Our 1U server runs from two mains power modules side by side in one cage, so that a failed one can be changed while the server works.
We need that plug-in module: a 300 W redundant supply.

1. Output: 12 V at 24 A and 5 V standby at 2.5 A. One module must carry the server alone.
2. Mains: 100 to 240 V, 47 to 63 Hz, through a standard C13 cord on the aisle side. Draw 4.5 A at most. Ride through a 16 ms dip at full load.
3. Bay: 83.5 mm wide, 41.5 mm high. The backplane socket takes a card edge 1.57 ±0.15 mm thick and 48 mm wide, 2 x 18 places at 2.54 mm. The card is central, its mid-plane 6.6 mm above the bay floor, its tip 180 ±0.5 mm behind the cage's front face. Plugging or unplugging takes up to 80 N.
4. Retention: the cage has an M3 thread 46 mm right of the bay's centre and 26.5 mm above its floor, in a face 10 mm wide. Engage at least 3 mm.
5. Swapping: one person, no tools, no loose pieces. In service nothing but the cord stands more than 20 mm out of the cage face. A light shows good output.
6. Cooling: the module moves its own air, from the server to the aisle. Air arrives at up to 40 °C and may warm by 20 K.
7. Safety: IEC 62368-1; no finger may reach mains parts.
8. Transport inside the server: 30 g shocks.
9. Volume 20,000 a year; works cost US$45 or less.
10. The maker builds power supplies and has its own press shop. It has no welding, and final assembly is by hand.

# The design

**What the bay and the mains demand**

The outputs add up to 24 × 12 + 2.5 × 5 = 300.5 W. I allow 55 W of loss at 100 V, an estimate still to be tested. Three loads shape the metalwork: 80 N of push or pull on the card, 80 N of pull on the handle, and 80 N on whatever stops the module at the cage face.

**Fitting a 40 mm fan into 41.5 mm**

1. *Air flow.* Carrying off 55 W at an 18 K rise takes 55 / (1.2 × 1005 × 18) = 2.5 l/s. A fan 40 x 20 gives 12 CFM, or 5.7 l/s, in free air, which leaves room for the resistance of the vents and parts.

2. *The cover stops at the fan.* The fan between two 0.76 mm sheets would need 41.52 mm, more than the bay has. A 30 mm fan would fit under a full cover, but with 56% of the frontal area it needs 1.8 times the air speed. So I keep the 40 mm fan, cut the cover away above it, and let its frame lie flush with the case top at 41 mm.

3. *Front wall.* The fan stands on the right and the C14 inlet on end at the left. On end the inlet's flange takes 24 mm of width instead of 32, and 14 mm remains between it and the fan for the lamp.

4. *Air path.* Air enters through 78 hexagons, 3.4 mm across flats, about 780 mm² in all, and through the wire window. It passes the heat sinks and leaves through a guard pierced in the front wall, so no separate guard is bought.

**Keeping plug force off the solder joints**

5. *A separate edge board.* The main board could run out through the rear wall as the card edge. It would grow by 32 mm on 125 mm, a quarter more of the dearest board, and that board would take the plug force and contact wear. Instead a small FR4 board, 1.6 mm thick, carries the fingers. The price is fourteen wires soldered by hand. Five of them share the 12 V current, 4.8 A each.

6. *Bracket.* The edge board sits on a steel bracket screwed to the rear wall. On unplugging, 80 N acts 4.4 mm below the bracket's screws. Across the countersunk holes that gives 80 × 4.4 / (13.6 × 1.21² / 6) = 106 MPa. The case's 0.76 mm sheet would see 269 MPa, so the bracket is 1.21 mm thick.

**A case folded without welding**

7. *Tray and cover.* Both are DC01 steel, 0.76 mm, which suits a snap-in inlet made for 0.8 mm panels. Nickel plating after pressing covers the cut edges and keeps the lapped joints conducting. At 20,000 a year progressive dies pay. The tray's side walls carry it in the strip and are folded last, on a brake.

8. *Retaining ear.* The ear reaches 9 mm beyond the case. With 80 N at the screw, 5.34 mm from the side wall, one leaf 19 mm wide would see 234 MPa; soft DC01 can be counted on for only 140. With no welding available, the side wall turns out behind the front wall as a second leaf, which halves the stress to 117 MPa. The screw's ferrule is flared through both.

9. *Handle.* A fixed handle with 25 mm of finger room and a 7 mm bar would stand out 32 mm, over the limit of 20. A die-cast zinc handle therefore folds down over the fan, on two slotted brass posts. Screws from behind clamp fan, both sheets and posts together, so the pull reaches the case through two M3 screws at 40 N each.

**Mains on one side, 24 A on the other**

10. *Power stages.* A plain rectifier and capacitor, at a power factor near 0.6, would draw 355 / (100 × 0.6) = 5.9 A. A boost stage that shapes the current brings this down to about 3.6 A. It charges a 220 µF capacitor to 390 V. A two-switch forward converter with a 32:3 transformer then gives pulses of 36.6 V, so 12 V takes a duty of about a third.

11. *Heat sinks.* Five semiconductors on the primary sink lose 17.8 W, and two rectifiers on the secondary 11 W. The cost aim decides for one aluminium extrusion cut to 74 and 32.5 mm, with one die for both.

12. *Barriers.* The main and standby transformers stand 28 mm high across the case, between the wire window and the mains side. A polycarbonate baffle shuts the space above them down to 0.5 mm, which also turns the air into the fins. Another film lies under the main board and up both sides.

13. *Shock.* The main transformer weighs 78 g, so 30 g makes it pull with 23 N. The main board has a fifth screw near its middle as well as four at the corners.

**Making**

- Tray, cover, bracket: progressive dies, nickel-plated. Threads need drawn collars: 1.66 mm gives three turns of M3, bare sheet one and a half.
- Posts: turned from 6.35 mm bar, slotted and cross-drilled.
- Handle: die-cast, parted in its middle plane, drilled and painted.
- Sinks: extruded, sawn, drilled and tapped.
- Films and labels: die-cut.
- Boards: etched, with hard gold on the edge board's fingers.
- Bought: fan, inlet, lamp, captive screw, magnetics, semiconductors, capacitor, fuse and fasteners.

**Assembly**

1. Press the standoffs into the tray, flare in the captive screw and snap in the lamp.
2. Lower in the fan and drive its two lower screws. Pin handle, wave washers and posts together, then screw the posts on from behind.
3. Lay in the lower film. Fit the semiconductors to their sinks, build and solder the main board, and solder the output wires to both boards.
4. Lower the main board in. The wire window is open at the top, so the finished wiring drops into it. Drive five screws.
5. Fit the inlet and its earth lead, and plug in inlet, fan and lamp.
6. Screw on the bracket, then the edge board; tie the wires.
7. Stick the baffle into the cover, fit the cover with four screws, label and test.

**Check against the brief**

1. Output, and one module carrying the server: to be tested at full load. Output capacitors and OR-ing switches aren't in the model yet; without the switches a shorted module pulls down its neighbour, so both must be added first.
2. Input current: 3.6 A at 100 V by calculation, rests on the estimated loss; to be tested. Dip: ½ × 220 µF × (390² − 300²) = 6.8 J, or 20.7 ms at an estimated 330 W into the converter. A capacitor 20% low leaves 16.6 ms, or 14.9 ms from the trough of its ripple at 47 Hz: missed. It must grow, or the converter must run on below 300 V; this is also to be tested. The C14 inlet takes the C13 cord; the range of volts and hertz is to be tested.
3. Bay: met in nominal sizes. The case is 83 x 41 mm, 41.1 over its labels. The card tip lies 179.9 mm behind the cage face, its mid-plane at 6.6 mm. The 0.4 mm left at the tip must still be checked against the tolerances of bends and holes. Common 1.6 mm board can reach 1.76 mm, over the socket's 1.72, so it must be ordered to ±0.12. Plug force: the bracket is met by calculation at 106 MPa. The ear sees 117 MPa only if its two leaves share the load evenly; this, the thin rear wall round the bracket's screws, and the handle's path through fan and front wall are to be tested.
4. Retention: met. The screw goes 3.3 mm into the cage, and the ear fits its 10 mm face.
5. Swapping: met for tools and loose pieces. With the handle folded, the farthest feature, the screw when undone, stands 14.8 mm from the cage face. The wave washers hold the handle wherever it is left, so the user must fold it down. The lamp is fitted. The fingers give no sure order of contact, so the cord must be pulled first. Nothing enforces this; a shorter PSON finger must switch the output off first. The server running on through a swap is to be tested.
6. Air rise: not shown. The 18 K is assumed and takes 2.5 l/s at 20 °C; what the fan delivers against the vents and parts must be worked out. At 40 °C the air is thinner, and the same flow warms by about 19 K, close to the limit of 20; flow and part temperatures are to be tested.
7. Safety: to be tested, including with the test finger at the wire window.
8. Shock: missed lengthwise by calculation, otherwise to be tested. I estimate that the board sinks 0.5 mm, against 2.6 mm between lead tails and film and 1.4 mm under the sinks' screw heads. Lengthwise, the module's 720 g or so load the ear with 212 N: 310 MPa against 140, missed. Leaves of 1.2 mm would see 124 MPa, but they take the whole tray in that sheet, an inlet to suit it and a fan at least 0.2 mm higher; otherwise the buyer must be asked for a second hold in the cage.
9. Cost: not costed; quotes are needed before release. The single sink section, the pierced guard and the folded ear serve it; the hand-soldered wires work against it.
10. Maker's limits: met; nothing is welded, and the screws go in by hand.

One more weak spot: the post screws clamp through the fan's plastic frame, which can creep. Their threads have a locking patch, but the clamping force should be checked after heat.

design.py (build123d, millimetres) builds the pieces and their assembly, and ends with product, the parts list, where each made piece names the folder of its shop programs. Its other words: bodies: what moves as one, the first standing still; joins: how the copies of a body hold; joints: a tree, each at 0 in the pose drawn; holds_by: the pair that keeps a setting, or hand, or load; flexible: thin and springy; stops: copies that meet at the end of a range; cables: drawn only; order: each copy with the way it comes from, and how far; show: about six seconds of the product at work; set: formed after fitting; hosted: borne by the machine named in part_of; part_of: the larger machine; in_place: wound, tied or threaded where it sits; yearly: how many are made in a year; spec: the ratings, loads, sizes and flows of such a product; tools: tool points with their payload. Part 1 of 2:

FILE: design.py
"""300 W hot-swap redundant power supply module. x runs from the card edge to the handle; the floor is z = 0."""
from math import cos, radians, sin, sqrt

from build123d import *


# Case
L, W, H = 153, 83, 41
T, R = 0.76, 0.6  # sheet, inside radius of its bends
B = T + R  # what a bend takes of each leg
GAP, PLAY = 0.08, 0.3  # between sheets that lap and spring, and beside a cut edge
SIDE = W / 2 - T - GAP  # outside of the tray's side walls
FRONT = L - T  # inside of the front wall
SKIRT_Z = 8  # lower edge of the cover's skirts
FLANGE, LIP_Z = 12, 9  # the end walls' side flanges, and the low lip under them
SLOT_X, SKIRT_END = (14, 30), 120  # where the wall on the fan's side shows through the cover
REAR_TAB, FRONT_TAB, WIRE_TAB = (3.2, 8), (-16, -11), (-33.4, -10.6)  # tabs of the cover, y from and to
TAB_Z, RELIEF = 37.8, 1.2
NOTCH_X, NOTCH_Z = (129.7, 131.2), 39.5  # in that wall's top edge, behind the fan
WINDOW_Z = 19  # sill of the wire window
SILL_Y, JAMB_Z, TURN_AT, TURN_IN = (-29, -16), (24, 37), 2, 2.5  # its edges are turned in where the wires bear
HEX, HEX_PITCH, HEX_Y, HEX_Z, HEX_ROWS = 3.4, 4.2, 28.5, 34.9, 9  # honeycomb; its first hole
SPARE_HOLES = [(36.2, 27), (36.2, 10)]
COVER_SCREW_Z = 23.6
COVER_SCREWS = [(7, -1), (L - 7, -1), (7, 1), (112, 1)]  # x and side
COLLAR_H, CSK_D, CSK_HOLE = 0.9, 5.2, 4.1  # drawn collars for M3 and countersinks for thin heads
M3, M3_PITCH, M3_CLEAR, M3_BOARD = 3, 0.5, 3.4, 3.2

# Front: fan 40 on its seat, IEC 60320 C14 inlet, lamp, retaining screw
FAN, FAN_DEPTH, FAN_HOLES, FAN_HOLE, FAN_BORE, FAN_HUB = 40, 20, 32, 3.5, 38, 22
FAN_SCREW, FAN_SCREW_L, FAN_SCREW_CLEAR = 4.2, 13, 4.5  # tapping screws in the fan's lower holes
FAN_Y, FAN_Z = 19, H - FAN / 2
FAN_X = FRONT - GAP - T  # the fan's front face
GUARD_R, GUARD_HUB, GUARD_EYE, SPOKE = 18, 11.7, 6.7, 2.2
INLET_Y, INLET_Z, INLET_CUT, INLET_FLANGE, INLET_DEPTH = -27, 17.3, (20, 27.4), (24, 32, 2), 17
INLET_PINS = {"live": (2, -7), "neutral": (2, 7), "earth": (-2, 0)}  # facing the blades with earth on top, live is on the left
INLET_BLADES = {"live": (12, 7), "neutral": (12, 7), "earth": (15, 8.5)}  # blade, and its solder tag inside
EARTH_Z = 37
LUG_T, WASHER_T, LUG_L = 0.5, 0.4, 11  # earth lug and toothed washer behind the wall
LED_Y, LED_Z, LED_HOLE, LED_DEPTH = -7, 33.5, 4.8, 10
EAR_Y, EAR_Z, EAR_W = 46, 26.5, 9
EAR_ROOT = 12  # the ear flares down to this height
EAR_TOP, EAR_T = EAR_Z + EAR_W / 2, 2 * T + GAP  # two leaves, one from the front wall and one from the side wall
EAR_HOLE, FLARE_D, THUMB_TRAVEL = 5, 6, 3.5  # captive M3 screw into the cage, its ferrule flared behind both leaves
THUMB_TURN = THUMB_TRAVEL / M3_PITCH * 360

# Handle
POST_D, POST_L, POST_SLOT, POST_SLOT_DEPTH, POST_THREAD = 6.35, 12.5, 3, 6.4, 5.8
PIVOT, PIN_D, PIN_L = 9.6, 2, 6  # from the front wall; spring pin ISO 8752
POST_Z = FAN_Z + FAN_HOLES / 2
POST_Y = [FAN_Y - FAN_HOLES / 2, FAN_Y + FAN_HOLES / 2]
HANDLE_DROP, HANDLE_T, HANDLE_LEG, HANDLE_BAR, HANDLE_R, TONGUE, TONGUE_L = 30.5, 5, 5.5, 7, 8, 2.4, 4.6
WAVE_T = 0.5  # a wave washer presses each tongue on the outer flank of its slot
TONGUE_Y = (FAN_HOLES + POST_SLOT - TONGUE) / 2 - 0.03
HANDLE_SWING = [-10, 196]  # from its bar on the fan screws' heads to its tongues on the floors of the slots

# Card edge: 2 x 18 places at 2.54 on a board 1.6 thick
PCB, PITCH = 1.6, 2.54
EDGE_W, EDGE_X, TONGUE_W, TONGUE_X = 67, (-21, -3), 48, -28.5
EDGE_SCREWS = [(-12.5, -29.5), (-12.5, 29.5)]
BRACKET_T, BRACKET_R, BRACKET_Z, BRACKET_EAR, BRACKET_TOP = 1.21, 0.8, 1.8, 12, 16.5
BRACKET_SCREWS = [(-27.5, 11), (27.5, 11)]
STANDOFF_D, EDGE_STANDOFF = 4.2, 4  # clinched standoffs
EDGE_Z = BRACKET_Z + EDGE_STANDOFF
ROW_A, ROW_B = -7.8, -13.2
# FPO, AUX, FAN and SEATED have pads and fingers, but no wires
EDGE_PADS = {"+5VSB": (ROW_A, 21.5), "SHARE": (ROW_A, 15), "PGO": (ROW_B, 15), "PSON": (ROW_B, -20),
             "FPO": (ROW_B, 21.5), "AUX": (ROW_A, 8), "FAN": (ROW_B, 8), "SEATED": (ROW_A, -20)}
EDGE_12V = [(ROW_B, 3), (ROW_B, -0.6), (ROW_B, -4.2), (ROW_A - 1, 1.2), (ROW_A - 1, -2.4)]
EDGE_GND = [(ROW_B, -8.4), (ROW_B, -12), (ROW_B, -15.6), (ROW_A - 1, -10.2), (ROW_A - 1, -13.8)]
POWER_HOLE, SIGNAL_HOLE = 1.8, 1.1  # for AWG 16 and AWG 20
TIE_AT, TIE_TILT, TIE_R = (-7.2, -17.5, 20), 55, 5.4

# Labels: centre, size, corner
LABEL_T, RATING_LABEL, TEST_LABEL = 0.1, ((95.7, 0), (35.5, 61.5), 1), ((69.3, 1.5), (13, 46), 3)

# Main board and all that stands on it
MAIN_X, MAIN_W, MAIN_Z = (3.5, 128.5), 76, 5
TOP = MAIN_Z + PCB
MAIN_SCREWS = [(8, -33.5), (8, 33.5), (124, -33.5), (124, 33.5), (71, -14)]
FOIL, FOIL_R, FOIL_FLAP = 0.43, 1, 17
SINK_Y, SINK_H, SINK_WEB, SINK_FOOT, FIN, FIN_PITCH, FIN_L = 27, 32, 4.5, 4.5, 1.3, 3.6, 7
OVERHANG, SINK_STEP = 6, (2.5, 6.5)  # of the fins over the semiconductors; the step behind their leads gives 4.4 of creepage to earth
SINK_HOLE_Y, DEVICE_Z = 35.2, COVER_SCREW_Z - TOP
PRIMARY_SINK, SECONDARY_SINK, SINK_INSET = (46, 120), (12.5, 45), 9
SENSOR_X = 49  # the thermistor's lug on the primary sink
TAB_T, BRIDGE_T, LEAD_OFF = 2.7, 3.5, 2.8
ROW = SINK_Y - LEAD_OFF
CARD_X, CARD_Y, CARD = 90, -4.5, (25, 25)
HEADER_PINS, HEADER_PITCH, HEADER_REACH, HEADER_Z = 10, 2, 3.5, 3.5
CARD_PINS = "VAUX ON FB GF CS PGND GP VSENSE BOP RN"
TO220 = [(-PITCH, 0), (0, -3.5), (PITCH, 0)]  # the middle lead is formed forward for creepage
LEADED = {  # lead, the leads about the part's origin, the places of its copies
    "Bridge": (1.1, [(2 * PITCH * (k - 1.5), 0) for k in range(4)], [(109, ROW)]),
    "MOSFET": (0.9, TO220, [(92, ROW), (69.5, ROW), (58, ROW)]),
    "Boost diode": (0.9, TO220[::2], [(80.5, ROW)]),
    "Rectifier": (0.9, TO220, [(40, ROW), (24, ROW)]),
    "Fuse": (0.8, [(0, -3.5), (0, 3.5)], [(113, -21)]),
    "Line choke": (0.8, [(6.5, -4.5), (6.5, 4.5), (-6.5, -4.5), (-6.5, 4.5)], [(117, 0)]),
    "PFC choke": (0.9, [(5, -5.5), (0, 5.5)], [(85.5, 10.5)]),
    "Output choke": (1.8, [(6, 5), (2, 5), (-2, -5), (-6, -5)], [(18, 11)]),
    "Main transformer": (1.1, [(14, 2.5), (14, 12.5), *[(-14, 10 - 4 * k) for k in range(6)]], [(49, 0)]),
    "Standby transformer": (0.7, [*[(6.5, 7.5 - 5 * k) for k in range(4)], (-6.5, 5), (-6.5, -5)], [(49.5, -28)]),
    "Gate transformer": (0.6, [(-2.5, -3.5), (2.5, -3.5), (-2.5, 3.5), (2.5, 3.5)], [(72, -4)]),
    "Bulk capacitor": (1.6, [(-5, 0), (5, 0)], [(88, -24)]),
    "Card header": (0.5, [(HEADER_PITCH * (k - (HEADER_PINS - 1) / 2), 0) for k in range(HEADER_PINS)], [(CARD_X, CARD_Y + HEADER_REACH)]),
}
LEAD_PLAY, LEAD_TAIL = 0.3, 1.2
MAIN_12V = [(10, -25), (14, -25), (18, -25), (12, -28.6), (16, -28.6)]
MAIN_GND = [(23, -25), (27, -25), (31, -25), (25, -28.6), (29, -28.6)]
MAIN_PADS = {"+5VSB": (33, -20), "SHARE": (29.5, -20), "PGO": (26, -20), "PSON": (22.5, -20)}
SENSOR_PADS = [(29.7, 24.5), (32.3, 24.5)]
SOCKETS = {"mains": ((111.5, -33.5), 2, 7.92), "fan": ((24, -35), 3, 2), "lamp": ((16, -35), 2, 2)}  # JST VH and PH: middle, poles, pitch
CORE_H = 28  # both transformers stand so high that no finger passes from the wire window to the mains side
SLEEVE_X, SLEEVE_D, SLEEVE_BORE = (40, 140), 5, 4  # takes the fan's and lamp's leads over the mains side
SLEEVE_Y, SLEEVE_Z = FAN_Y - (FAN + SLEEVE_D) / 2, TOP + CORE_H + SLEEVE_D / 2
BAFFLE_X, BAFFLE_Y, BAFFLE_Z = (49, 104), (-39, 20), TOP + CORE_H + 0.5

UP, DOWN, FORWARD, BACK = (0, 0, 1), (0, 0, -1), (1, 0, 0), (-1, 0, 0)
ON_Z = (Align.CENTER, Align.CENTER, Align.MIN)
UNDER_Z = (Align.CENTER, Align.CENTER, Align.MAX)


def across(x):
    """A sketch plane at x: y to the right, z up, facing +x."""
    return Plane.YZ.offset(x)


def along(y):
    """A sketch plane at y: x to the right, z up, facing -y."""
    return Plane.XZ.offset(-y)


def outline(*corners):
    """A face from its corners; a third number rounds the corner."""
    with BuildSketch(mode=Mode.PRIVATE) as face:
        Polygon(*[c[:2] for c in corners], align=None)
        for u, v, radius in (c for c in corners if len(c) == 3):
            fillet(face.vertices().sort_by_distance((u, v, 0))[0], radius)
    flat = face.sketch.face()
    return flat if flat.normal_at().Z > 0 else -flat


def mirrored(*half):
    """The corners of an outline that is symmetric about its upright axis."""
    return [*half, *[(-c[0], *c[1:]) for c in reversed(half)]]


def bend(start, end, leg_a, leg_b, t=T, r=R):
    """A square bend along the outer corner from start to end; the legs leave it along leg_a and leg_b."""
    a, b, run = Vector(leg_a), Vector(leg_b), Vector(end) - Vector(start)
    with BuildPart(mode=Mode.PRIVATE) as quarter:
        with BuildSketch(Plane(Vector(start) + (a + b) * (r + t), x_dir=-a, z_dir=a.cross(b))):
            Circle(r + t)
            Circle(r, mode=Mode.SUBTRACT)
            Rectangle(r + t, r + t, align=Align.MIN, mode=Mode.INTERSECT)
        extrude(amount=run.length, dir=run.normalized())
    return quarter.part


def facing(point, way):
    """The place of a part whose z axis points along way."""
    return Plane(point, z_dir=way).location


def honeycomb():
    """Middles of the rear wall's vents, clear of the bracket's ear."""
    holes = [(HEX_Y - HEX_PITCH * (k - row % 2 / 2), HEX_Z - row * HEX_PITCH * sqrt(3) / 2) for row in range(HEX_ROWS) for k in range(9 + row % 2)]
    return [(y, z) for y, z in holes if y < EDGE_W / 2 - BRACKET_EAR or z > BRACKET_TOP]


def make_tray():
    floor, wall, end = SIDE - B, H - B, SIDE - B - RELIEF  # half the flat floor, top of the side walls, half an end wall's bend
    x0, x1, low = B + RELIEF, L - B - RELIEF, B + RELIEF
    flange_z, turn = (LIP_Z + RELIEF, wall), FRONT - GAP - B
    collars = [facing((x, side * SIDE, COVER_SCREW_Z), (0, -side, 0)) for x, side in COVER_SCREWS] + [facing((0, y, z), (1, 0, 0)) for y, z in BRACKET_SCREWS]
    with BuildPart() as tray:
        with BuildSketch():
            add(outline((B, -floor), (L - B, -floor), (L - B, floor), (B, floor)))
            with Locations(MAIN_SCREWS):
                Circle(STANDOFF_D / 2, mode=Mode.SUBTRACT)
        extrude(amount=T)

        # Rear wall: honeycomb, wire window, a notch for the cover's tab, and a flange on each side
        top, (w0, w1), (n0, n1) = H - T, (WIRE_TAB[0] - 0.6, WIRE_TAB[1] + 0.6), (REAR_TAB[0] - PLAY, REAR_TAB[1] + PLAY)
        (s0, s1), (j0, j1), sill, jamb = SILL_Y, JAMB_Z, WINDOW_Z + TURN_AT, w1 - TURN_AT
        window = [(w1, j1, 0.4), (jamb + B, j1), (jamb + B, j0), (w1, j0, 0.4), (w1, WINDOW_Z, 4), (s1, WINDOW_Z, 0.4), (s1, sill - B), (s0, sill - B), (s0, WINDOW_Z, 0.4), (w0, WINDOW_Z, 4)]
        with BuildSketch(across(0)):
            add(outline((-end, B), (end, B), (end, low, 0.5), (floor, low), (floor, top, 0.5), (n1, top, 0.5), (n1, TAB_Z - PLAY, 0.4), (n0, TAB_Z - PLAY, 0.4), (n0, top, 0.5),
                        (w1, top, 0.5), *window, (w0, top, 0.5), (-floor, top, 0.5), (-floor, low), (-end, low, 0.5)))
            with Locations(honeycomb()):
                RegularPolygon(HEX / 2, 6, major_radius=False, rotation=30, mode=Mode.SUBTRACT)
            with Locations(SPARE_HOLES):
                Circle(M3_BOARD / 2, mode=Mode.SUBTRACT)
        extrude(amount=T)
        add(bend((0, -end, 0), (0, end, 0), (1, 0, 0), (0, 0, 1)))
        for plane, (a, b) in ((Plane.XY.offset(sill), SILL_Y), (along(jamb), JAMB_Z)):
            with BuildSketch(plane):
                add(outline((B, a), (TURN_IN, a, 0.5), (TURN_IN, b, 0.5), (B, b)))
            extrude(amount=-T)
        add(bend((0, s0, sill), (0, s1, sill), (1, 0, 0), (0, 0, -1)))
        add(bend((0, jamb, j0), (0, jamb, j1), (1, 0, 0), (0, 1, 0)))

        # Front wall: fan guard, inlet, lamp, earth screw, and the ear of the retaining screw
        ear = [(SIDE + R, EAR_ROOT), (EAR_Y + EAR_W / 2, EAR_TOP - EAR_W + 2, 2), (EAR_Y + EAR_W / 2, EAR_TOP, 2)]
        with BuildSketch(across(FRONT)):
            add(outline((-end, B), (end, B), (end, low, 0.5), (SIDE, low, 0.5), (SIDE, EAR_ROOT, 0.5), *ear,
                        (SIDE, EAR_TOP, 0.5), (SIDE, H, 0.5), (-floor, H, 0.5), (-floor, low), (-end, low, 0.5)))
            with BuildSketch(mode=Mode.PRIVATE) as guard:
                Circle(GUARD_R)
                Circle(GUARD_HUB, mode=Mode.SUBTRACT)
                for angle in (45, 135):
                    Rectangle(FAN, SPOKE, rotation=angle, mode=Mode.SUBTRACT)
                fillet(guard.vertices(), 0.6)
                Circle(GUARD_EYE)
            with Locations((FAN_Y, FAN_Z)):
                add(guard.sketch, mode=Mode.SUBTRACT)
            with Locations((INLET_Y, INLET_Z)):
                RectangleRounded(*INLET_CUT, 0.5, mode=Mode.SUBTRACT)
            for y, z, d in ((INLET_Y, EARTH_Z, M3_BOARD), (LED_Y, LED_Z, LED_HOLE), (EAR_Y, EAR_Z, EAR_HOLE)):
                with Locations((y, z)):
                    Circle(d / 2, mode=Mode.SUBTRACT)
        extrude(amount=T)
        add(bend((L, -end, 0), (L, end, 0), (-1, 0, 0), (0, 0, 1)))

        # Flanges of the end walls take the cover's screws
        for x, way, side in ((0, 1, -1), (0, 1, 1), (L, -1, -1)):
            with BuildSketch(along(side * SIDE)):
                add(outline((x + way * B, flange_z[0]), (x + way * FLANGE, flange_z[0], 1), (x + way * FLANGE, flange_z[1], 1), (x + way * B, flange_z[1])))
            extrude(amount=side * T)
            add(bend((x, side * SIDE, flange_z[0]), (x, side * SIDE, flange_z[1]), (way, 0, 0), (0, -side, 0)))

        # Side walls; on the fan's side the wall rises flush with the cover in two places
        step = FLANGE + 0.5
        rear = [(step, wall, 0.5), (step, LIP_Z, 0.5), (x0, LIP_Z, 1), (x0, B), (x1, B)]
        with BuildSketch(along(-SIDE)):
            add(outline(*rear, (x1, LIP_Z, 1), (L - step, LIP_Z, 0.5), (L - step, wall, 0.5)))
        extrude(amount=-T)
        notch = [(NOTCH_X[1], H, 0.5), (NOTCH_X[1], NOTCH_Z, 0.6), (NOTCH_X[0], NOTCH_Z, 0.6), (NOTCH_X[0], H, 0.5)]
        rises = [(SKIRT_END + 1, H, 0.5), (SKIRT_END + 1, wall, 0.5), (SLOT_X[1] - 0.5, wall, 0.5), (SLOT_X[1] - 0.5, H, 0.5), (SLOT_X[0] + 0.5, H, 0.5), (SLOT_X[0] + 0.5, wall, 0.5)]
        with BuildSketch(along(SIDE)):
            add(outline(*rear, (x1, low), (turn, low), (turn, H), *notch, *rises))
            with Locations((turn, EAR_ROOT - RELIEF / 2), (turn, EAR_TOP + RELIEF / 2)):
                SlotCenterToCenter(RELIEF, RELIEF, mode=Mode.SUBTRACT)
        extrude(amount=T)
        for side in (-1, 1):
            add(bend((x0, side * SIDE, 0), (x1, side * SIDE, 0), (0, -side, 0), (0, 0, 1)))

        # That wall turns in behind the front wall as the fan's seat, and between its two parts turns out to double the ear
        foot, below, above = FAN_Y - FAN / 2, EAR_ROOT - RELIEF, EAR_TOP + RELIEF
        with BuildSketch(across(FAN_X)):
            add(outline((floor, low), (floor, H), (foot, H, 0.5), (foot, POST_Z + 1, 1), (foot - 2.5, POST_Z - 2, 1), (foot - 2.5, low, 1)))
            with Locations((FAN_Y, FAN_Z)):
                Circle(GUARD_R, mode=Mode.SUBTRACT)
            with Locations((FAN_Y, low)):
                Rectangle(2 * GUARD_HUB + 1, FAN / 2, mode=Mode.SUBTRACT)
            with Locations([(y, POST_Z - FAN_HOLES) for y in POST_Y]):  # the lower screws pass through open slots
                Rectangle(FAN_SCREW_CLEAR, FAN / 2, align=(Align.CENTER, Align.MAX), mode=Mode.SUBTRACT)
            add(outline((FAN_Y, below), (SIDE, below), (SIDE, above), (FAN_Y, above)), mode=Mode.SUBTRACT)
            add(outline(*ear, (SIDE + R, EAR_TOP)))
        extrude(amount=T)
        for z0, z1 in ((low, below), (above, H)):
            add(bend((FAN_X + T, SIDE, z0), (FAN_X + T, SIDE, z1), (-1, 0, 0), (0, -1, 0)))
        add(bend((FAN_X + T, SIDE - T, EAR_ROOT), (FAN_X + T, SIDE - T, EAR_TOP), (-1, 0, 0), (0, 1, 0)))
        with Locations(facing((FAN_X, EAR_Y, EAR_Z), BACK)):
            CounterSinkHole(EAR_HOLE / 2, FLARE_D / 2, T, 90)
        with BuildSketch(across(FAN_X)):
            with Locations([(y, POST_Z) for y in POST_Y]):
                Circle(M3_CLEAR / 2)
            with Locations([(y, POST_Z - FAN_HOLES) for y in POST_Y]):
                Circle(FAN_SCREW_CLEAR / 2)
        extrude(amount=L - FAN_X, mode=Mode.SUBTRACT)

        with Locations(collars):
            Cylinder((M3 + T) / 2, T + COLLAR_H, align=ON_Z)
            Cylinder(M3 / 2, T + COLLAR_H, align=ON_Z, mode=Mode.SUBTRACT)
    return tray.part


def make_cover():
    half, nose = W / 2 - B, FRONT - PLAY  # half the flat top, its front edge
    cut_x, cut_y, inset = FAN_X - FAN_DEPTH - 0.5, FAN_Y - FAN / 2 - 0.5, SIDE - T - PLAY
    tabs = [(0, 1, REAR_TAB), (0, 1, WIRE_TAB), (nose, -1, FRONT_TAB)]
    with BuildPart() as cover:
        with BuildSketch(Plane.XY.offset(H - T)):
            add(outline((0, -half), (nose, -half), (nose, cut_y, 0.5), (cut_x, cut_y, 0.5), (cut_x, inset, 0.5), (SKIRT_END, inset, 0.3), (SKIRT_END, half),
                        (SLOT_X[1], half), (SLOT_X[1], inset, 0.3), (SLOT_X[0], inset, 0.3), (SLOT_X[0], half), (0, half)))
            for x, way, (y0, y1) in tabs:
                with Locations((x, (y0 + y1) / 2)):
                    Rectangle(2 * B, y1 - y0, mode=Mode.SUBTRACT)
                with Locations((x, y0 - RELIEF / 2), (x, y1 + RELIEF / 2)):
                    SlotCenterToCenter(2 * B, RELIEF, mode=Mode.SUBTRACT)
        extrude(amount=T)
        for x, way, (y0, y1) in tabs:
            with BuildSketch(across(x)):
                add(outline((y0, H - B), (y0, TAB_Z, 0.6), (y1, TAB_Z, 0.6), (y1, H - B)))
            extrude(amount=way * T)
            add(bend((x, y0, H), (x, y1, H), (way, 0, 0), (0, 0, -1)))
        for side, spans in ((-1, [(0, nose)]), (1, [(0, SLOT_X[0]), (SLOT_X[1], SKIRT_END)])):
            with BuildSketch(along(side * W / 2)):
                add(outline((0, H - B), (0, SKIRT_Z, 1), (spans[-1][1], SKIRT_Z, 1), (spans[-1][1], H - B)))
            extrude(amount=side * T)
            for x0, x1 in spans:
                add(bend((x0, side * W / 2, H), (x1, side * W / 2, H), (0, -side, 0), (0, 0, -1)))
        with Locations([facing((x, side * W / 2, COVER_SCREW_Z), (0, side, 0)) for x, side in COVER_SCREWS]):
            CounterSinkHole(CSK_HOLE / 2, CSK_D / 2, T, 90)
    return cover.part

def make_bracket():
    take, half = BRACKET_T + BRACKET_R, EDGE_W / 2
    inner, back = half - BRACKET_EAR, -take - 1
    with BuildPart() as bracket:
        with BuildSketch(Plane.XY.offset(BRACKET_Z)):
            add(outline(*[(c[1], c[0], *c[2:]) for c in mirrored((half, EDGE_X[0], 1), (half, -take), (inner, -take), (inner, back, 0.8))]))
            with Locations(EDGE_SCREWS):
                Circle(STANDOFF_D / 2, mode=Mode.SUBTRACT)
        extrude(amount=BRACKET_T)
        for side in (-1, 1):
            with BuildSketch(across(0)):
                add(outline((side * inner, BRACKET_Z + take), (side * half, BRACKET_Z + take), (side * half, BRACKET_TOP, 2), (side * inner, BRACKET_TOP, 2)))
            extrude(amount=-BRACKET_T)
            add(bend((0, side * inner, BRACKET_Z), (0, side * half, BRACKET_Z), (-1, 0, 0), (0, 0, 1), BRACKET_T, BRACKET_R))
        with Locations([facing((-BRACKET_T, y, z), (-1, 0, 0)) for y, z in BRACKET_SCREWS]):
            CounterSinkHole(CSK_HOLE / 2, CSK_D / 2, BRACKET_T, 90)
    return bracket.part


def make_insulator():
    """A film under the main board, folded up along both sides"""
    half, take, (x0, x1) = SIDE - T - 0.2, FOIL + FOIL_R, (MAIN_X[0], MAIN_X[1] + 1)
    with BuildPart() as film:
        with BuildSketch(Plane.XY.offset(T)):
            add(outline((x0, take - half), (x1, take - half), (x1, half - take), (x0, half - take)))
            with Locations(MAIN_SCREWS):
                Circle(STANDOFF_D / 2 + 0.3, mode=Mode.SUBTRACT)
        extrude(amount=FOIL)
        for side in (-1, 1):
            with BuildSketch(along(side * half)):
                add(outline((x0, T + take), (x1, T + take), (x1, FOIL_FLAP, 2), (x0, FOIL_FLAP, 2)))
            extrude(amount=side * FOIL)
            add(bend((x0, side * half, T), (x1, side * half, T), (0, -side, 0), (0, 0, 1), FOIL, FOIL_R))
    return film.part


def make_baffle():
    """A film on the cover, over the bulk capacitor; its flaps shut the way over the transformers and turn the air into the fins"""
    roof, take, (x0, x1), (y0, y1) = H - T, FOIL + FOIL_R, BAFFLE_X, BAFFLE_Y
    with BuildPart() as film:
        with BuildSketch(Plane.XY.offset(roof)):
            add(outline((x0 + take, y0), (x1, y0, 2), (x1, y1, 2), (x0 + take, y1)))
        extrude(amount=-FOIL)
        for a, b in ((y0, SLEEVE_Y - SLEEVE_D / 2 - PLAY), (SLEEVE_Y + SLEEVE_D / 2 + PLAY, y1)):
            with BuildSketch(across(x0)):
                add(outline((a, roof - take), (a, BAFFLE_Z, 1), (b, BAFFLE_Z, 1), (b, roof - take)))
            extrude(amount=FOIL)
            add(bend((x0, a, roof), (x0, b, roof), (1, 0, 0), (0, 0, -1), FOIL, FOIL_R))
    return film.part


def make_label(size, corner):
    with BuildPart() as label:
        with BuildSketch():
            RectangleRounded(*size, corner)
        extrude(amount=LABEL_T)
    return label.part


def make_rating_label():
    return make_label(*RATING_LABEL[1:])


def make_test_label():
    return make_label(*TEST_LABEL[1:])


def make_post():
    """Stands on z = 0; the slot is open along x and the pin lies along y."""
    with BuildPart() as post:
        Cylinder(POST_D / 2, POST_L, align=ON_Z)
        chamfer(post.edges().filter_by(GeomType.CIRCLE), 0.3)
        with Locations((0, 0, POST_L)):
            Box(POST_D, POST_SLOT, POST_SLOT_DEPTH, align=UNDER_Z, mode=Mode.SUBTRACT)
        with Locations(facing((0, 0, PIVOT), (0, 1, 0))):
            Cylinder(PIN_D / 2, POST_D + 1, mode=Mode.SUBTRACT)
        with BuildSketch(Plane.XZ):  # M3 for the screw through the fan; its core hole opens into the slot
            add(outline((0, 0), (M3 / 2, 0), (M3 / 2, POST_THREAD), (1.25, POST_THREAD), (1.25, POST_THREAD + 0.8), (0, POST_THREAD + 1.55)))
        revolve(axis=Axis.Z, mode=Mode.SUBTRACT)
    return post.part


def make_handle():
    """Hangs from its pivot, the y axis."""
    outer, inner = (FAN_HOLES + HANDLE_LEG) / 2, (FAN_HOLES - HANDLE_LEG) / 2
    with BuildPart() as handle:
        with BuildSketch(Plane.YZ):
            add(outline(*mirrored((inner, HANDLE_BAR - HANDLE_DROP, HANDLE_R - 4), (inner, -TONGUE_L), (outer, -TONGUE_L), (outer, -HANDLE_DROP, HANDLE_R))))
        extrude(amount=HANDLE_T / 2, both=True)
        rims = handle.edges().group_by(Axis.X)
        fillet([e for e in rims[0] + rims[-1] if e.center().Z < -TONGUE_L - 0.1], 2)
        for side in (-1, 1):
            with BuildSketch(along(side * TONGUE_Y)):
                Circle(HANDLE_T / 2)
                Rectangle(HANDLE_T, TONGUE_L + 1, align=(Align.CENTER, Align.MAX))
                Circle((PIN_D + 0.2) / 2, mode=Mode.SUBTRACT)
            extrude(amount=TONGUE / 2, both=True)
    return handle.part


def sink_section():
    """Corners (y, z) of the extrusion: a web on a foot, fins behind it, and three that overhang the semiconductors."""
    back, (deep, high) = SINK_Y + SINK_WEB, SINK_STEP
    tops = [SINK_H - k * FIN_PITCH for k in range(7)]
    corners = [(SINK_Y, high, 0.5), (SINK_Y + deep, high, 0.5), (SINK_Y + deep, 0, 0.5), (back + FIN_L, 0, 0.5), (back + FIN_L, SINK_FOOT, 0.5), (back, SINK_FOOT, 0.8)]
    for z in reversed(tops):
        if abs(z - DEVICE_Z) > FIN:  # one fin is left out for the screws' tips
            corners += [(back, z - FIN, 0.8), (back + FIN_L, z - FIN, 0.5), (back + FIN_L, z, 0.5), (back, z, 0.8)]
    corners.pop()
    for z in tops[:3]:
        corners += [(SINK_Y, z, 0.8)] * (z < SINK_H) + [(SINK_Y - OVERHANG, z, 0.5), (SINK_Y - OVERHANG, z - FIN, 0.5), (SINK_Y, z - FIN, 0.8)]
    return corners


def devices(span):
    """x of each semiconductor and sensor on the sink that spans these x."""
    places = [x for name in ("Bridge", "MOSFET", "Boost diode", "Rectifier") for x, _ in LEADED[name][2]]
    return [x for x in (*places, SENSOR_X) if span[0] < x < span[1]]


def feet(span):
    return [(span[0] + SINK_INSET, SINK_HOLE_Y), (span[1] - SINK_INSET, SINK_HOLE_Y)]


def make_sink(span):
    with BuildPart() as sink:
        with BuildSketch(across(span[0])):
            add(outline(*sink_section()))
        extrude(amount=span[1] - span[0])
        with Locations([facing((x, SINK_Y, DEVICE_Z), (0, -1, 0)) for x in devices(span)]):
            Hole(M3 / 2, SINK_WEB + 0.1)
        with Locations([facing((x, y, 0), (0, 0, -1)) for x, y in feet(span)]):
            Hole(M3 / 2, SINK_FOOT + 0.1)
    return sink.part


def make_primary_sink():
    return make_sink(PRIMARY_SINK)


def make_secondary_sink():
    return make_sink(SECONDARY_SINK)


def make_board(corners, holes):
    with BuildPart() as board:
        with BuildSketch():
            add(outline(*corners))
            for d, places in holes:
                with Locations(places):
                    Circle(d / 2, mode=Mode.SUBTRACT)
        extrude(amount=PCB)
    return board.part


EDGE_RELIEF = [(TONGUE_W / 2 + RELIEF, EDGE_X[0]), (TONGUE_W / 2 + RELIEF, EDGE_X[0] + 0.8, 0.55), (TONGUE_W / 2, EDGE_X[0] + 0.8, 0.55)]  # at the tongue's root
EDGE_OUTLINE = [(c[1], c[0], *c[2:]) for c in mirrored((EDGE_W / 2, EDGE_X[1], 0.5), (EDGE_W / 2, EDGE_X[0], 0.8), *EDGE_RELIEF, (TONGUE_W / 2, TONGUE_X + 1), (TONGUE_W / 2 - 1, TONGUE_X))]
MAIN_OUTLINE = [(c[1], c[0], 1) for c in mirrored((MAIN_W / 2, MAIN_X[0]), (MAIN_W / 2, MAIN_X[1]))]
CARD_OUTLINE = mirrored((CARD[0] / 2, 0, 1), (CARD[0] / 2, CARD[1], 1))
CARD_HOLES = [(x, HEADER_Z) for x, _ in LEADED["Card header"][1]]


def make_edge_board():
    return make_board(EDGE_OUTLINE, [(M3_BOARD, EDGE_SCREWS), (POWER_HOLE, EDGE_12V + EDGE_GND), (SIGNAL_HOLE, list(EDGE_PADS.values()))])


def make_main_board():
    leads = [(d + LEAD_PLAY, [(x + u, y + v) for x, y in places for u, v in pins]) for d, pins, places in LEADED.values()]
    wires = [(POWER_HOLE, MAIN_12V + MAIN_GND), (SIGNAL_HOLE, [*MAIN_PADS.values(), *SENSOR_PADS])]
    return make_board(MAIN_OUTLINE, [(M3_CLEAR, MAIN_SCREWS + feet(PRIMARY_SINK) + feet(SECONDARY_SINK)), *leads, *wires])


def make_control_card():
    return make_board(CARD_OUTLINE, [(LEADED["Card header"][0] + LEAD_PLAY, CARD_HOLES)])


# Bought parts

def make_fan_frame():
    """The front face, with the motor's struts, is z = 0; the frame lies below."""
    with BuildPart() as frame:
        with BuildSketch():
            RectangleRounded(FAN, FAN, 2.5)
            Circle(FAN_BORE / 2, mode=Mode.SUBTRACT)
            with GridLocations(FAN_HOLES, FAN_HOLES, 2, 2):
                Circle(FAN_HOLE / 2, mode=Mode.SUBTRACT)
        extrude(amount=-FAN_DEPTH)
        with BuildSketch(Plane.XY.offset(-2.8), Plane.XY.offset(-11.2)):  # pockets in the four sides
            with PolarLocations(0, 4):
                for side in (-1, 1):
                    add(outline((side * 5.5, FAN / 2), (side * 16.3, FAN / 2), (side * 11.5, 16.3)))
        extrude(amount=-6, mode=Mode.SUBTRACT)
        with BuildSketch():
            Circle(FAN_HUB / 2)
            for angle in (45, 135):
                Rectangle(FAN_BORE + 1, 2, rotation=angle)
        extrude(amount=-2.5)
        Cylinder(4, FAN_DEPTH - 4, align=UNDER_Z)
    return frame.part


def make_fan_rotor():
    """Hub and five blades"""
    with BuildPart() as rotor:
        with Locations((0, 0, -FAN_DEPTH / 2 - 1)):
            with PolarLocations(FAN_BORE / 2 - 5, 5):
                Box(12, 17, 1, rotation=(45, 0, 0))
            Cylinder(FAN_BORE / 2 - 0.6, FAN_DEPTH, mode=Mode.INTERSECT)
            Cylinder(FAN_HUB / 2, FAN_DEPTH - 4.5)
        Cylinder(4.05, FAN_DEPTH - 3.9, align=UNDER_Z, mode=Mode.SUBTRACT)
    return rotor.part


def make_inlet():
    """IEC 60320 C14, snap-in. The panel's face is x = 0."""
    w, h = INLET_CUT[0] - 0.2, INLET_CUT[1] - 0.2
    with BuildPart() as inlet:
        with BuildSketch(across(0)):
            RectangleRounded(*INLET_FLANGE[:2], 0.8)
        extrude(amount=INLET_FLANGE[2])
        with BuildSketch(across(0)):
            RectangleRounded(w, h, 0.6)
        extrude(amount=-INLET_DEPTH)
        with BuildSketch(Plane.XZ):  # snap barbs
            for side in (-1, 1):
                add(outline((-T, side * h / 2), (-T, side * (h / 2 + 0.5)), (-T - 5, side * h / 2)))
        extrude(amount=4, both=True)
        with BuildSketch(across(INLET_FLANGE[2])):
            add(outline((8.15, -12.125, 2), (8.15, 12.125, 2), (-3.4, 12.125, 1), (-8.15, 7.4, 1), (-8.15, -7.4, 1), (-3.4, -12.125, 1)))
        extrude(amount=-INLET_DEPTH, mode=Mode.SUBTRACT)
        with Locations([(-INLET_DEPTH, y, z) for y, z in INLET_PINS.values()]):
            Box(6, 4, 2, mode=Mode.SUBTRACT)
    return inlet.part


def make_inlet_pin(length, tag):
    """A blade 4 x 2 with its solder tag; the inlet's back is x = 0."""
    with BuildPart() as pin:
        Box(INLET_FLANGE[2] + length, 4, 2, align=(Align.MIN, Align.CENTER, Align.CENTER))
        chamfer(pin.edges().group_by(Axis.X)[-1], 0.6)
        Box(tag, 4, 0.8, align=(Align.MAX, Align.CENTER, Align.CENTER))
    return pin.part


def make_lamp():
    with BuildPart() as lamp:
        with BuildSketch(Plane.XZ):
            neck = LED_HOLE / 2 - 0.05
            add(outline((0, 1.8), (2.8, 1.8, 1.5), (2.8, 0), (neck, 0), (neck, -T), (neck + 0.35, -T), (neck, -T - 2), (neck, -LED_DEPTH), (0, -LED_DEPTH)))
        revolve(axis=Axis.Z)
    return lamp.part


def make_ferrule():
    """Fixed part of the captive panel screw; the ear's face is z = 0."""
    with BuildPart() as ferrule:
        with BuildSketch(Plane.XZ):
            shank = EAR_HOLE / 2 - 0.1
            add(outline((1.55, -EAR_T), (FLARE_D / 2, -EAR_T), (shank, FLARE_D / 2 - shank - EAR_T), (shank, 0), (2.9, 0), (2.9, 7.5), (1.55, 7.5)))
        revolve(axis=Axis.Z)
    return ferrule.part


def make_thumb_screw():
    """Its moving part, undone: a knurled cap on an M3 screw."""
    with BuildPart() as screw:
        with BuildSketch(Plane.XZ):
            add(outline((0, -1.4), (M3 / 2, -1.4), (M3 / 2, 7.5 + THUMB_TRAVEL), (2.95, 7.5 + THUMB_TRAVEL), (2.95, 6), (3.6, 6), (3.6, 13.2, 0.6), (0, 13.2)))
        revolve(axis=Axis.Z)
        with BuildSketch(Plane.XY.offset(8)):
            with PolarLocations(3.7, 24):
                Rectangle(0.5, 0.5, rotation=45)
        extrude(amount=6, mode=Mode.SUBTRACT)
        with Locations((0, 0, 13.2)):
            add(cross_recess(1.5), mode=Mode.SUBTRACT)
    return screw.part


def cross_recess(depth):
    with BuildPart(mode=Mode.PRIVATE) as recess:
        Cone(0.6, 1.7, depth, align=UNDER_Z)
        with BuildSketch():
            Rectangle(4, 0.8)
            Rectangle(0.8, 4)
        extrude(amount=-depth, mode=Mode.INTERSECT)
    return recess.part


def make_pan_screw(length, d=M3, head=5.6, high=2.4, point=0.35):
    with BuildPart() as screw:
        with BuildSketch(Plane.XZ):
            add(outline((0, -length), (max(d / 2 - point, 0.35), -length), (d / 2, point - length), (d / 2, 0), (head / 2, 0), (head / 2, high, 1.3), (0, high)))
        revolve(axis=Axis.Z)
        with Locations((0, 0, high)):
            add(cross_recess(1.7), mode=Mode.SUBTRACT)
    return screw.part


def make_flush_screw():
    with BuildPart() as screw:
        with BuildSketch(Plane.XZ):
            cone = (CSK_D - CSK_HOLE) / 2
            add(outline((0, -4), (1.2, -4), (M3 / 2, -3.7), (M3 / 2, -cone), (CSK_HOLE / 2, -cone), (CSK_D / 2, 0), (0, 0)))
        revolve(axis=Axis.Z)
        add(cross_recess(1.2).scale(0.8), mode=Mode.SUBTRACT)
    return screw.part


def make_spring_pin():
    """Free, it is 0.3 to 0.4 larger; it is drawn as it sits in its hole"""
    with BuildPart() as pin:
        Cylinder(PIN_D / 2, PIN_L)
        chamfer(pin.edges().filter_by(GeomType.CIRCLE), 0.2)
        Hole(PIN_D / 2 - 0.4)
        Box(0.2, PIN_D, PIN_L, align=(Align.CENTER, Align.MIN, Align.CENTER), mode=Mode.SUBTRACT)
    return pin.part


def make_ring(outer, bore, high):
    with BuildPart() as ring:
        Cylinder(outer / 2, high, align=ON_Z)
        Hole(bore / 2)
    return ring.part


def make_nut():
    with BuildPart() as nut:
        with BuildSketch():
            RegularPolygon(5.5 / 2, 6, major_radius=False)
            Circle(M3 / 2, mode=Mode.SUBTRACT)
        extrude(amount=2.4)
    return nut.part


def make_lug():
    with BuildPart() as lug:
        with BuildSketch():
            Circle(2.8)
            Rectangle(LUG_L, 3, align=(Align.MIN, Align.CENTER))
            Circle(M3_BOARD / 2, mode=Mode.SUBTRACT)
        extrude(amount=LUG_T)
        with Locations(facing((LUG_L, 0, 1.5), (1, 0, 0))):
            Cylinder(1.5, 4.5, align=UNDER_Z)
    return lug.part


def make_cable_tie():
    with BuildPart() as tie:
        Cylinder(TIE_R + 1, 2.5)
        with Locations((-2, -TIE_R - 1.6, 0)):
            Box(4.4, 4.2, 4.4)
        Hole(TIE_R)
    return tie.part


def leads(name, high):
    """The leads of a part that stands on the main board, whose top is z = 0."""
    d, pins, _ = LEADED[name]
    return [Pos(x, y, -PCB - LEAD_TAIL) * Solid.make_cylinder(d / 2, PCB + LEAD_TAIL + high) for x, y in pins]


def make_to220(name):
    """TO-220F, fully insulated."""
    foot = DEVICE_Z - 12.6
    with BuildPart() as part:
        with BuildSketch(Plane.YZ):
            add(outline((LEAD_OFF, foot), (LEAD_OFF, DEVICE_Z + 3.3), (LEAD_OFF - TAB_T, DEVICE_Z + 3.3), (LEAD_OFF - TAB_T, DEVICE_Z - 3.4), (LEAD_OFF - 4.7, DEVICE_Z - 3.4), (LEAD_OFF - 4.7, foot)))
        extrude(amount=5.1, both=True)
        with Locations(facing((0, 0, DEVICE_Z), (0, 1, 0))):
            Cylinder(M3_BOARD / 2, 10, mode=Mode.SUBTRACT)
        add(leads(name, foot + 0.8))
        if len(LEADED[name][1]) == 3:
            with Locations((0, -2.4, foot + 0.6)):
                Box(1, 3.2, 0.6)
    return part.part


def make_bridge():
    with BuildPart() as bridge:
        with BuildSketch(along(LEAD_OFF)):
            add(outline((-11, 2.3), (11, 2.3), (11, DEVICE_Z + 3.7), (-8, DEVICE_Z + 3.7), (-11, DEVICE_Z + 0.7)))
            with Locations((0, DEVICE_Z)):
                Circle(M3_CLEAR / 2, mode=Mode.SUBTRACT)
        extrude(amount=BRIDGE_T)
        add(leads("Bridge", 3))
    return bridge.part


def make_fuse():
    """Stands upright in a shrunk sleeve; its upper lead comes down beside it."""
    (_, foot), (_, back) = LEADED["Fuse"][1]
    with BuildPart() as fuse:
        with Locations((0, foot, 0.5)):
            Cylinder(3, 23, align=ON_Z)
        with Locations((0, back, 0.5)):
            Cylinder(0.8, 23, align=ON_Z)
        with Locations(facing((0, foot, 22.5), (0, 1, 0))):
            Cylinder(0.7, back - foot, align=ON_Z)
        add(leads("Fuse", 1))
    return fuse.part


def make_choke(name, d, wide, bore):
    """A wound ring, upright on a base plate."""
    with BuildPart() as choke:
        with Locations(facing((0, 0, d / 2 + 0.8), (0, 1, 0))):
            Cylinder(d / 2, wide)
            Cylinder(bore / 2, wide, mode=Mode.SUBTRACT)
        fillet(choke.edges().filter_by(GeomType.CIRCLE), (d - bore) / 5)
        Box(16, wide, 1.2, align=ON_Z)
        add(leads(name, 1))
    return choke.part


def make_transformer(name, base, core, coil, high):
    """A bobbin's base and the ferrite core (x, y, z), the taped winding, and the height over all."""
    with BuildPart() as transformer:
        Box(*base, align=ON_Z)
        with Locations((0, 0, high - core[2] / 2)):
            Box(*core)
            Cylinder(coil / 2, 0.6 * core[2])
        add(leads(name, 1))
    return transformer.part


def make_bulk_capacitor():
    with BuildPart() as can:
        Cylinder(25.4 / 2, 30, align=ON_Z)
        fillet(can.edges().filter_by(GeomType.CIRCLE), 1)
        add(leads("Bulk capacitor", 2))
    return can.part


def make_card_header():
    d, pins, _ = LEADED["Card header"]
    with BuildPart() as header:
        with Locations((0, HEADER_PITCH / 2 - HEADER_REACH, HEADER_Z)):
            Box(HEADER_PINS * HEADER_PITCH, HEADER_PITCH, HEADER_PITCH)
        add(leads("Card header", HEADER_Z + d / 2))
        with Locations([facing((x, d, HEADER_Z), (0, -1, 0)) for x, _ in pins]):
            Cylinder(d / 2 - 0.02, d + HEADER_REACH + PCB + LEAD_TAIL, align=ON_Z)
    return header.part


if __name__ == "__main__":
    post, spring_pin, flush, m3x6, m3x8, m3x25 = make_post(), make_spring_pin(), make_flush_screw(), make_pan_screw(6), make_pan_screw(8), make_pan_screw(25)
    fan_screw, mains_pin = make_pan_screw(FAN_SCREW_L, FAN_SCREW, 8, 3.5, 3.4), make_inlet_pin(*INLET_BLADES["live"])
    mosfet, rectifier, wave_washer = make_to220("MOSFET"), make_to220("Rectifier"), make_ring(5, 2.2, WAVE_T)
    main_standoff, edge_standoff = make_ring(STANDOFF_D, M3, MAIN_Z), make_ring(STANDOFF_D, M3, EDGE_STANDOFF)
    fan, ear = across(FAN_X).location * Pos(FAN_Y, FAN_Z), facing((L, EAR_Y, EAR_Z), FORWARD)
    earth = Plane((FRONT, INLET_Y, EARTH_Z), x_dir=(0, 1, 0), z_dir=BACK).location
    pin = {name: Pos(L - INLET_DEPTH, INLET_Y + y, INLET_Z + z) for name, (y, z) in INLET_PINS.items()}
    seats = {name: [Pos(x, y, TOP) for x, y in places] for name, (_, _, places) in LEADED.items()}
    tabs = [(x, {LEADED["Bridge"][2][0][0]: BRIDGE_T, SENSOR_X: LUG_T}.get(x, TAB_T)) for x in devices(PRIMARY_SINK) + devices(SECONDARY_SINK)]
    assembly = Compound(children=[
        Location() * make_tray(),  # Tray-1
        Location() * make_cover(),  # Cover-1
        Location() * make_bracket(),  # Bracket-1
        Location() * make_insulator(),  # Insulator-1
        Location() * make_baffle(),  # Baffle-1
        Pos(*RATING_LABEL[0], H) * make_rating_label(),  # Rating label-1
        Pos(*TEST_LABEL[0], H) * make_test_label(),  # Test label-1

        *[facing((x, side * W / 2, COVER_SCREW_Z), (0, side, 0)) * flush for x, side in COVER_SCREWS],  # Cover screw
        *[facing((-BRACKET_T, y, z), BACK) * flush for y, z in BRACKET_SCREWS],  # Bracket screw
        *[Pos(x, y, BRACKET_Z) * edge_standoff for x, y in EDGE_SCREWS],  # Edge standoff
        Pos(0, 0, EDGE_Z) * make_edge_board(),  # Edge board-1
        *[Pos(x, y, EDGE_Z + PCB) * m3x6 for x, y in EDGE_SCREWS],  # Edge screw
        Location(TIE_AT, (TIE_TILT, 0, 0)) * make_cable_tie(),  # Cable tie-1
        fan * make_fan_frame(),  # Fan frame-1
        fan * make_fan_rotor(),  # Fan rotor-1
        *[facing((L, y, POST_Z - FAN_HOLES), FORWARD) * fan_screw for y in POST_Y],  # Fan screw
        *[Location((L, y, POST_Z), (0, 90, 0)) * post for y in POST_Y],  # Post
        *[facing((FAN_X - FAN_DEPTH, y, POST_Z), BACK) * m3x25 for y in POST_Y],  # Post screw, thread lock
        *[facing((L + PIVOT, y, POST_Z), (0, -1, 0)) * spring_pin for y in POST_Y],  # Handle pin
        Pos(L + PIVOT, FAN_Y, POST_Z) * make_handle(),  # Handle-1
        *[facing((L + PIVOT, FAN_Y + side * (TONGUE_Y - TONGUE / 2), POST_Z), (0, -side, 0)) * wave_washer for side in (-1, 1)],  # Handle washer
        ear * make_ferrule(),  # Screw ferrule-1
        ear * make_thumb_screw(),  # Thumb screw-1
        Pos(L, INLET_Y, INLET_Z) * make_inlet(),  # Inlet-1
        *[pin[name] * mains_pin for name in ("live", "neutral")],  # Mains pin
        pin["earth"] * make_inlet_pin(*INLET_BLADES["earth"]),  # Earth pin-1
        facing((L, INLET_Y, EARTH_Z), FORWARD) * m3x6,  # Earth screw-1
        earth * make_ring(6, M3_BOARD, WASHER_T),  # Earth washer-1
        earth * Pos(Z=WASHER_T) * make_lug(),  # Earth lug-1
        earth * Pos(Z=WASHER_T + LUG_T) * make_nut(),  # Earth nut-1
        facing((L, LED_Y, LED_Z), FORWARD) * make_lamp(),  # Status LED-1
        *[Pos(x, y) * main_standoff for x, y in MAIN_SCREWS],  # Main standoff
        Pos(0, 0, MAIN_Z) * make_main_board(),  # Main board-1
        *[Pos(x, y, TOP) * m3x6 for x, y in MAIN_SCREWS],  # Board screw
        Pos(0, 0, TOP) * make_primary_sink(),  # Primary heat sink-1
        Pos(0, 0, TOP) * make_secondary_sink(),  # Secondary heat sink-1
        *[facing((x, y, MAIN_Z), DOWN) * m3x6 for x, y in feet(PRIMARY_SINK) + feet(SECONDARY_SINK)],  # Sink screw
        *[facing((x, SINK_Y - t, TOP + DEVICE_Z), (0, -1, 0)) * m3x8 for x, t in tabs],  # Device screw
        Plane((SENSOR_X, SINK_Y, TOP + DEVICE_Z), x_dir=DOWN, z_dir=(0, -1, 0)).location * make_lug(),  # Sink sensor-1
        seats["Fuse"][0] * make_fuse(),  # Fuse-1
        seats["Bridge"][0] * make_bridge(),  # Bridge-1
        *[seat * mosfet for seat in seats["MOSFET"]],  # MOSFET
        seats["Boost diode"][0] * make_to220("Boost diode"),  # Boost diode-1
        *[seat * rectifier for seat in seats["Rectifier"]],  # Rectifier
        seats["Line choke"][0] * make_choke("Line choke", 21, 12, 7),  # Line choke-1
        seats["PFC choke"][0] * make_choke("PFC choke", 28, 14, 9),  # PFC choke-1
        seats["Output choke"][0] * make_choke("Output choke", 26, 13, 8),  # Output choke-1
        seats["Main transformer"][0] * make_transformer("Main transformer", (32, 27, 2.5), (22, 32, 25.5), 27, CORE_H),  # Main transformer-1
        seats["Standby transformer"][0] * make_transformer("Standby transformer", (16, 18, 2), (5, 19, 27), 14, CORE_H),  # Standby transformer-1
        seats["Gate transformer"][0] * make_transformer("Gate transformer", (8, 9.5, 2), (9, 4, 9), 7, 10),  # Gate transformer-1
        seats["Bulk capacitor"][0] * make_bulk_capacitor(),  # Bulk capacitor-1
        seats["Card header"][0] * make_card_header(),  # Card header-1
        Location((CARD_X, CARD_Y, TOP), (90, 0, 0)) * make_control_card(),  # Control card-1
        facing((SLEEVE_X[0], SLEEVE_Y, SLEEVE_Z), FORWARD) * make_ring(SLEEVE_D, SLEEVE_BORE, SLEEVE_X[1] - SLEEVE_X[0]),  # Lead sleeve-1
    ])


def copies(name, count):
    return [f"{name}-{k + 1}" for k in range(count)]


def wire(colour, d, *points):
    """A cable through (place, heading) pairs."""
    return {"d": d, "finish": f"{colour} plastic", "through": [["case", list(at), list(way)] for at, way in points]}


def output_wire(colour, d, start, window, seat, end, *bow):
    """From the main board through the window and its seat (radius, angle) in the tie to the edge board."""
    tie = Location(TIE_AT, (TIE_TILT, 0, 0)) * Pos(seat[0] * cos(radians(seat[1])), seat[0] * sin(radians(seat[1])))
    return wire(colour, d, ((*start, TOP), UP), ((0.4, *window), BACK), (tie.position, -tie.z_axis.direction), *bow, ((*end, EDGE_Z + PCB), DOWN))


def sleeved_wire(colour, start, seat, end):
    """From the front, through its seat (an angle) in the sleeve, to its plug on the output side of the main board."""
    y, z = SLEEVE_Y + 1.2 * cos(radians(seat)), SLEEVE_Z + 1.2 * sin(radians(seat))
    return wire(colour, 1.2, start, *[((x, y, z), BACK) for x in SLEEVE_X[::-1]], ((end[0] + 2, -28, z - 6), (0, -1, -0.7)), ((*end, TOP), DOWN))


def poles(socket):
    (x, y), count, pitch = SOCKETS[socket]
    return [(x + pitch * (k - (count - 1) / 2), y) for k in range(count)]


def tag(name):
    return L - INLET_DEPTH - INLET_BLADES[name][1], INLET_Y + INLET_PINS[name][0], INLET_Z + INLET_PINS[name][1]


CABLES = [
    *[output_wire("#e0b020", 2.4, MAIN_12V[k], (-14.5 - 2.5 * (k % 3), 26 - 2.5 * (k // 3)), seat, EDGE_12V[k]) for k, seat in enumerate([(4, 240), (4, 280), (4, 200), (4, 320), (1.5, 270)])],
    *[output_wire("black", 2.4, MAIN_GND[k], (-24.5 - 2.5 * (k % 3), 30 - 2.5 * (k // 3)), seat, EDGE_GND[k]) for k, seat in enumerate([(4, 80), (4, 120), (4, 160), (1.5, 30), (1.5, 150)])],
    output_wire("#4a2a86", 1.8, MAIN_PADS["+5VSB"], (-13.5, 30), (4.4, 50), EDGE_PADS["+5VSB"], ((-10.5, 4, 17), (0, 1, 0))),
    output_wire("#d06a28", 1.6, MAIN_PADS["SHARE"], (-16, 30), (4.4, 25), EDGE_PADS["SHARE"], ((-4.5, 2, 14), (0, 1, 0))),
    output_wire("grey", 1.6, MAIN_PADS["PGO"], (-18.5, 30), (4.4, 5), EDGE_PADS["PGO"]),
    output_wire("green", 1.6, MAIN_PADS["PSON"], (-22.5, 23), (4.4, 345), EDGE_PADS["PSON"]),
    wire("brown", 2.4, (tag("live"), (0, -1, 0)), ((127, -35, 20), (-1, 0, 1)), ((*poles("mains")[1], TOP + 18), DOWN), ((*poles("mains")[1], TOP), DOWN)),
    wire("blue", 2.4, (tag("neutral"), (-1, -1, 1)), ((114, -33, 32), BACK), ((*poles("mains")[0], TOP + 18), DOWN), ((*poles("mains")[0], TOP), DOWN)),
    wire("#8ab82c", 2.4, (tag("earth"), (0, -1, 0)), ((131, -35, 26), UP), ((137, -24, 35), (0.5, 1, 0)), ((145, -12, 38), FORWARD), ((FRONT - 2.4, INLET_Y + LUG_L, EARTH_Z), (0, -1, 0))),
    *[sleeved_wire(colour, ((FAN_X - 1.5, FAN_Y - FAN / 2, 35.5 - 1.3 * k), (-1, -1, 0)), 72 - 72 * k, poles("fan")[k]) for k, colour in enumerate(("red", "black", "yellow"))],
    *[sleeved_wire(colour, ((L - LED_DEPTH, LED_Y, LED_Z + 1 - 2 * k), (-1, 1, 1)), 144 + 72 * k, poles("lamp")[k]) for k, colour in enumerate(("black", "white"))],
    *[wire("white", 1, ((SENSOR_X, SINK_Y - 2 + k, TOP + DEVICE_Z - LUG_L), DOWN), *[((x, SINK_Y + 1.2, TOP + 4 - 1.2 * k), BACK) for x in (45, 36)], ((*pad, TOP), DOWN)) for k, pad in enumerate(SENSOR_PADS)],
]
NICKEL = {"material": "steel DC01", "finish": "nickel"}
FAN_UNIT = {"bought": "fan 40 x 20 12 V 3 W 12 CFM 150 Pa, ball bearings, locked-rotor signal, three leads with a PH plug", "finish": "black plastic", "material": "PBT-GF30 V0"}
INLET_UNIT = {"bought": "IEC 60320 C14 inlet, snap-in for a panel of 0.8, 10 A 250 V, solder tags, sleeved leads with a VH plug"}
THUMB_UNIT = {"bought": "captive panel screw M3, knurled, flare-in", "finish": "nickel", "material": "mild steel S235"}
FLUSH_SCREW = {"bought": "thin-head countersunk screw M3 x 4, cross recess", "finish": "nickel", "material": "cold-heading steel C10C",
               "threads": [{"male": True, "d": M3, "pitch": M3_PITCH, "from": [0, 0, -0.6], "to": [0, 0, -4]}]}
ON_SINKS = ["Bridge-1", *copies("MOSFET", 3), "Boost diode-1", *copies("Rectifier", 2)]
ON_BOARD = ["Fuse-1", "Line choke-1", "PFC choke-1", "Output choke-1", "Main transformer-1", "Standby transformer-1", "Gate transformer-1", "Bulk capacitor-1"]

product = {
    "name": "300 W hot-swap redundant power supply module",
    "yearly": 20000,
    "part_of": "server",
    "pieces": {
        "Tray": {"folder": "tray", **NICKEL},
        "Cover": {"folder": "cover", **NICKEL},
        "Bracket": {"folder": "bracket", **NICKEL},
        "Insulator": {"folder": "insulator", "material": "PC V0", "finish": "black plastic", "flexible": True},
        "Baffle": {"folder": "baffle", "material": "PC V0", "finish": "black plastic", "flexible": True},
        "Rating label": {"folder": "rating_label", "material": "PET", "finish": "white plastic"},
        "Test label": {"folder": "test_label", "material": "PET", "finish": "white plastic"},
        "Post": {"folder": "post", "material": "brass C360", "finish": "nickel"},
        "Handle": {"folder": "handle", "material": "zinc", "finish": "black paint"},
        "Primary heat sink": {"folder": "primary_sink", "material": "aluminium 6063-T6", "finish": "aluminium"},
        "Secondary heat sink": {"folder": "secondary_sink", "material": "aluminium 6063-T6", "finish": "aluminium"},
        # The boards' green is their solder mask
        "Edge board": {"folder": "edge_board", "material": "FR4", "finish": "#2f7d52 plastic"},
        "Main board": {"folder": "main_board", "material": "FR4", "finish": "#2f7d52 plastic"},
        "Control card": {"folder": "control_card", "material": "FR4", "finish": "#2f7d52 plastic"},
        "Fan frame": {**FAN_UNIT, "grams": 22},
        "Fan rotor": {**FAN_UNIT, "grams": 10},
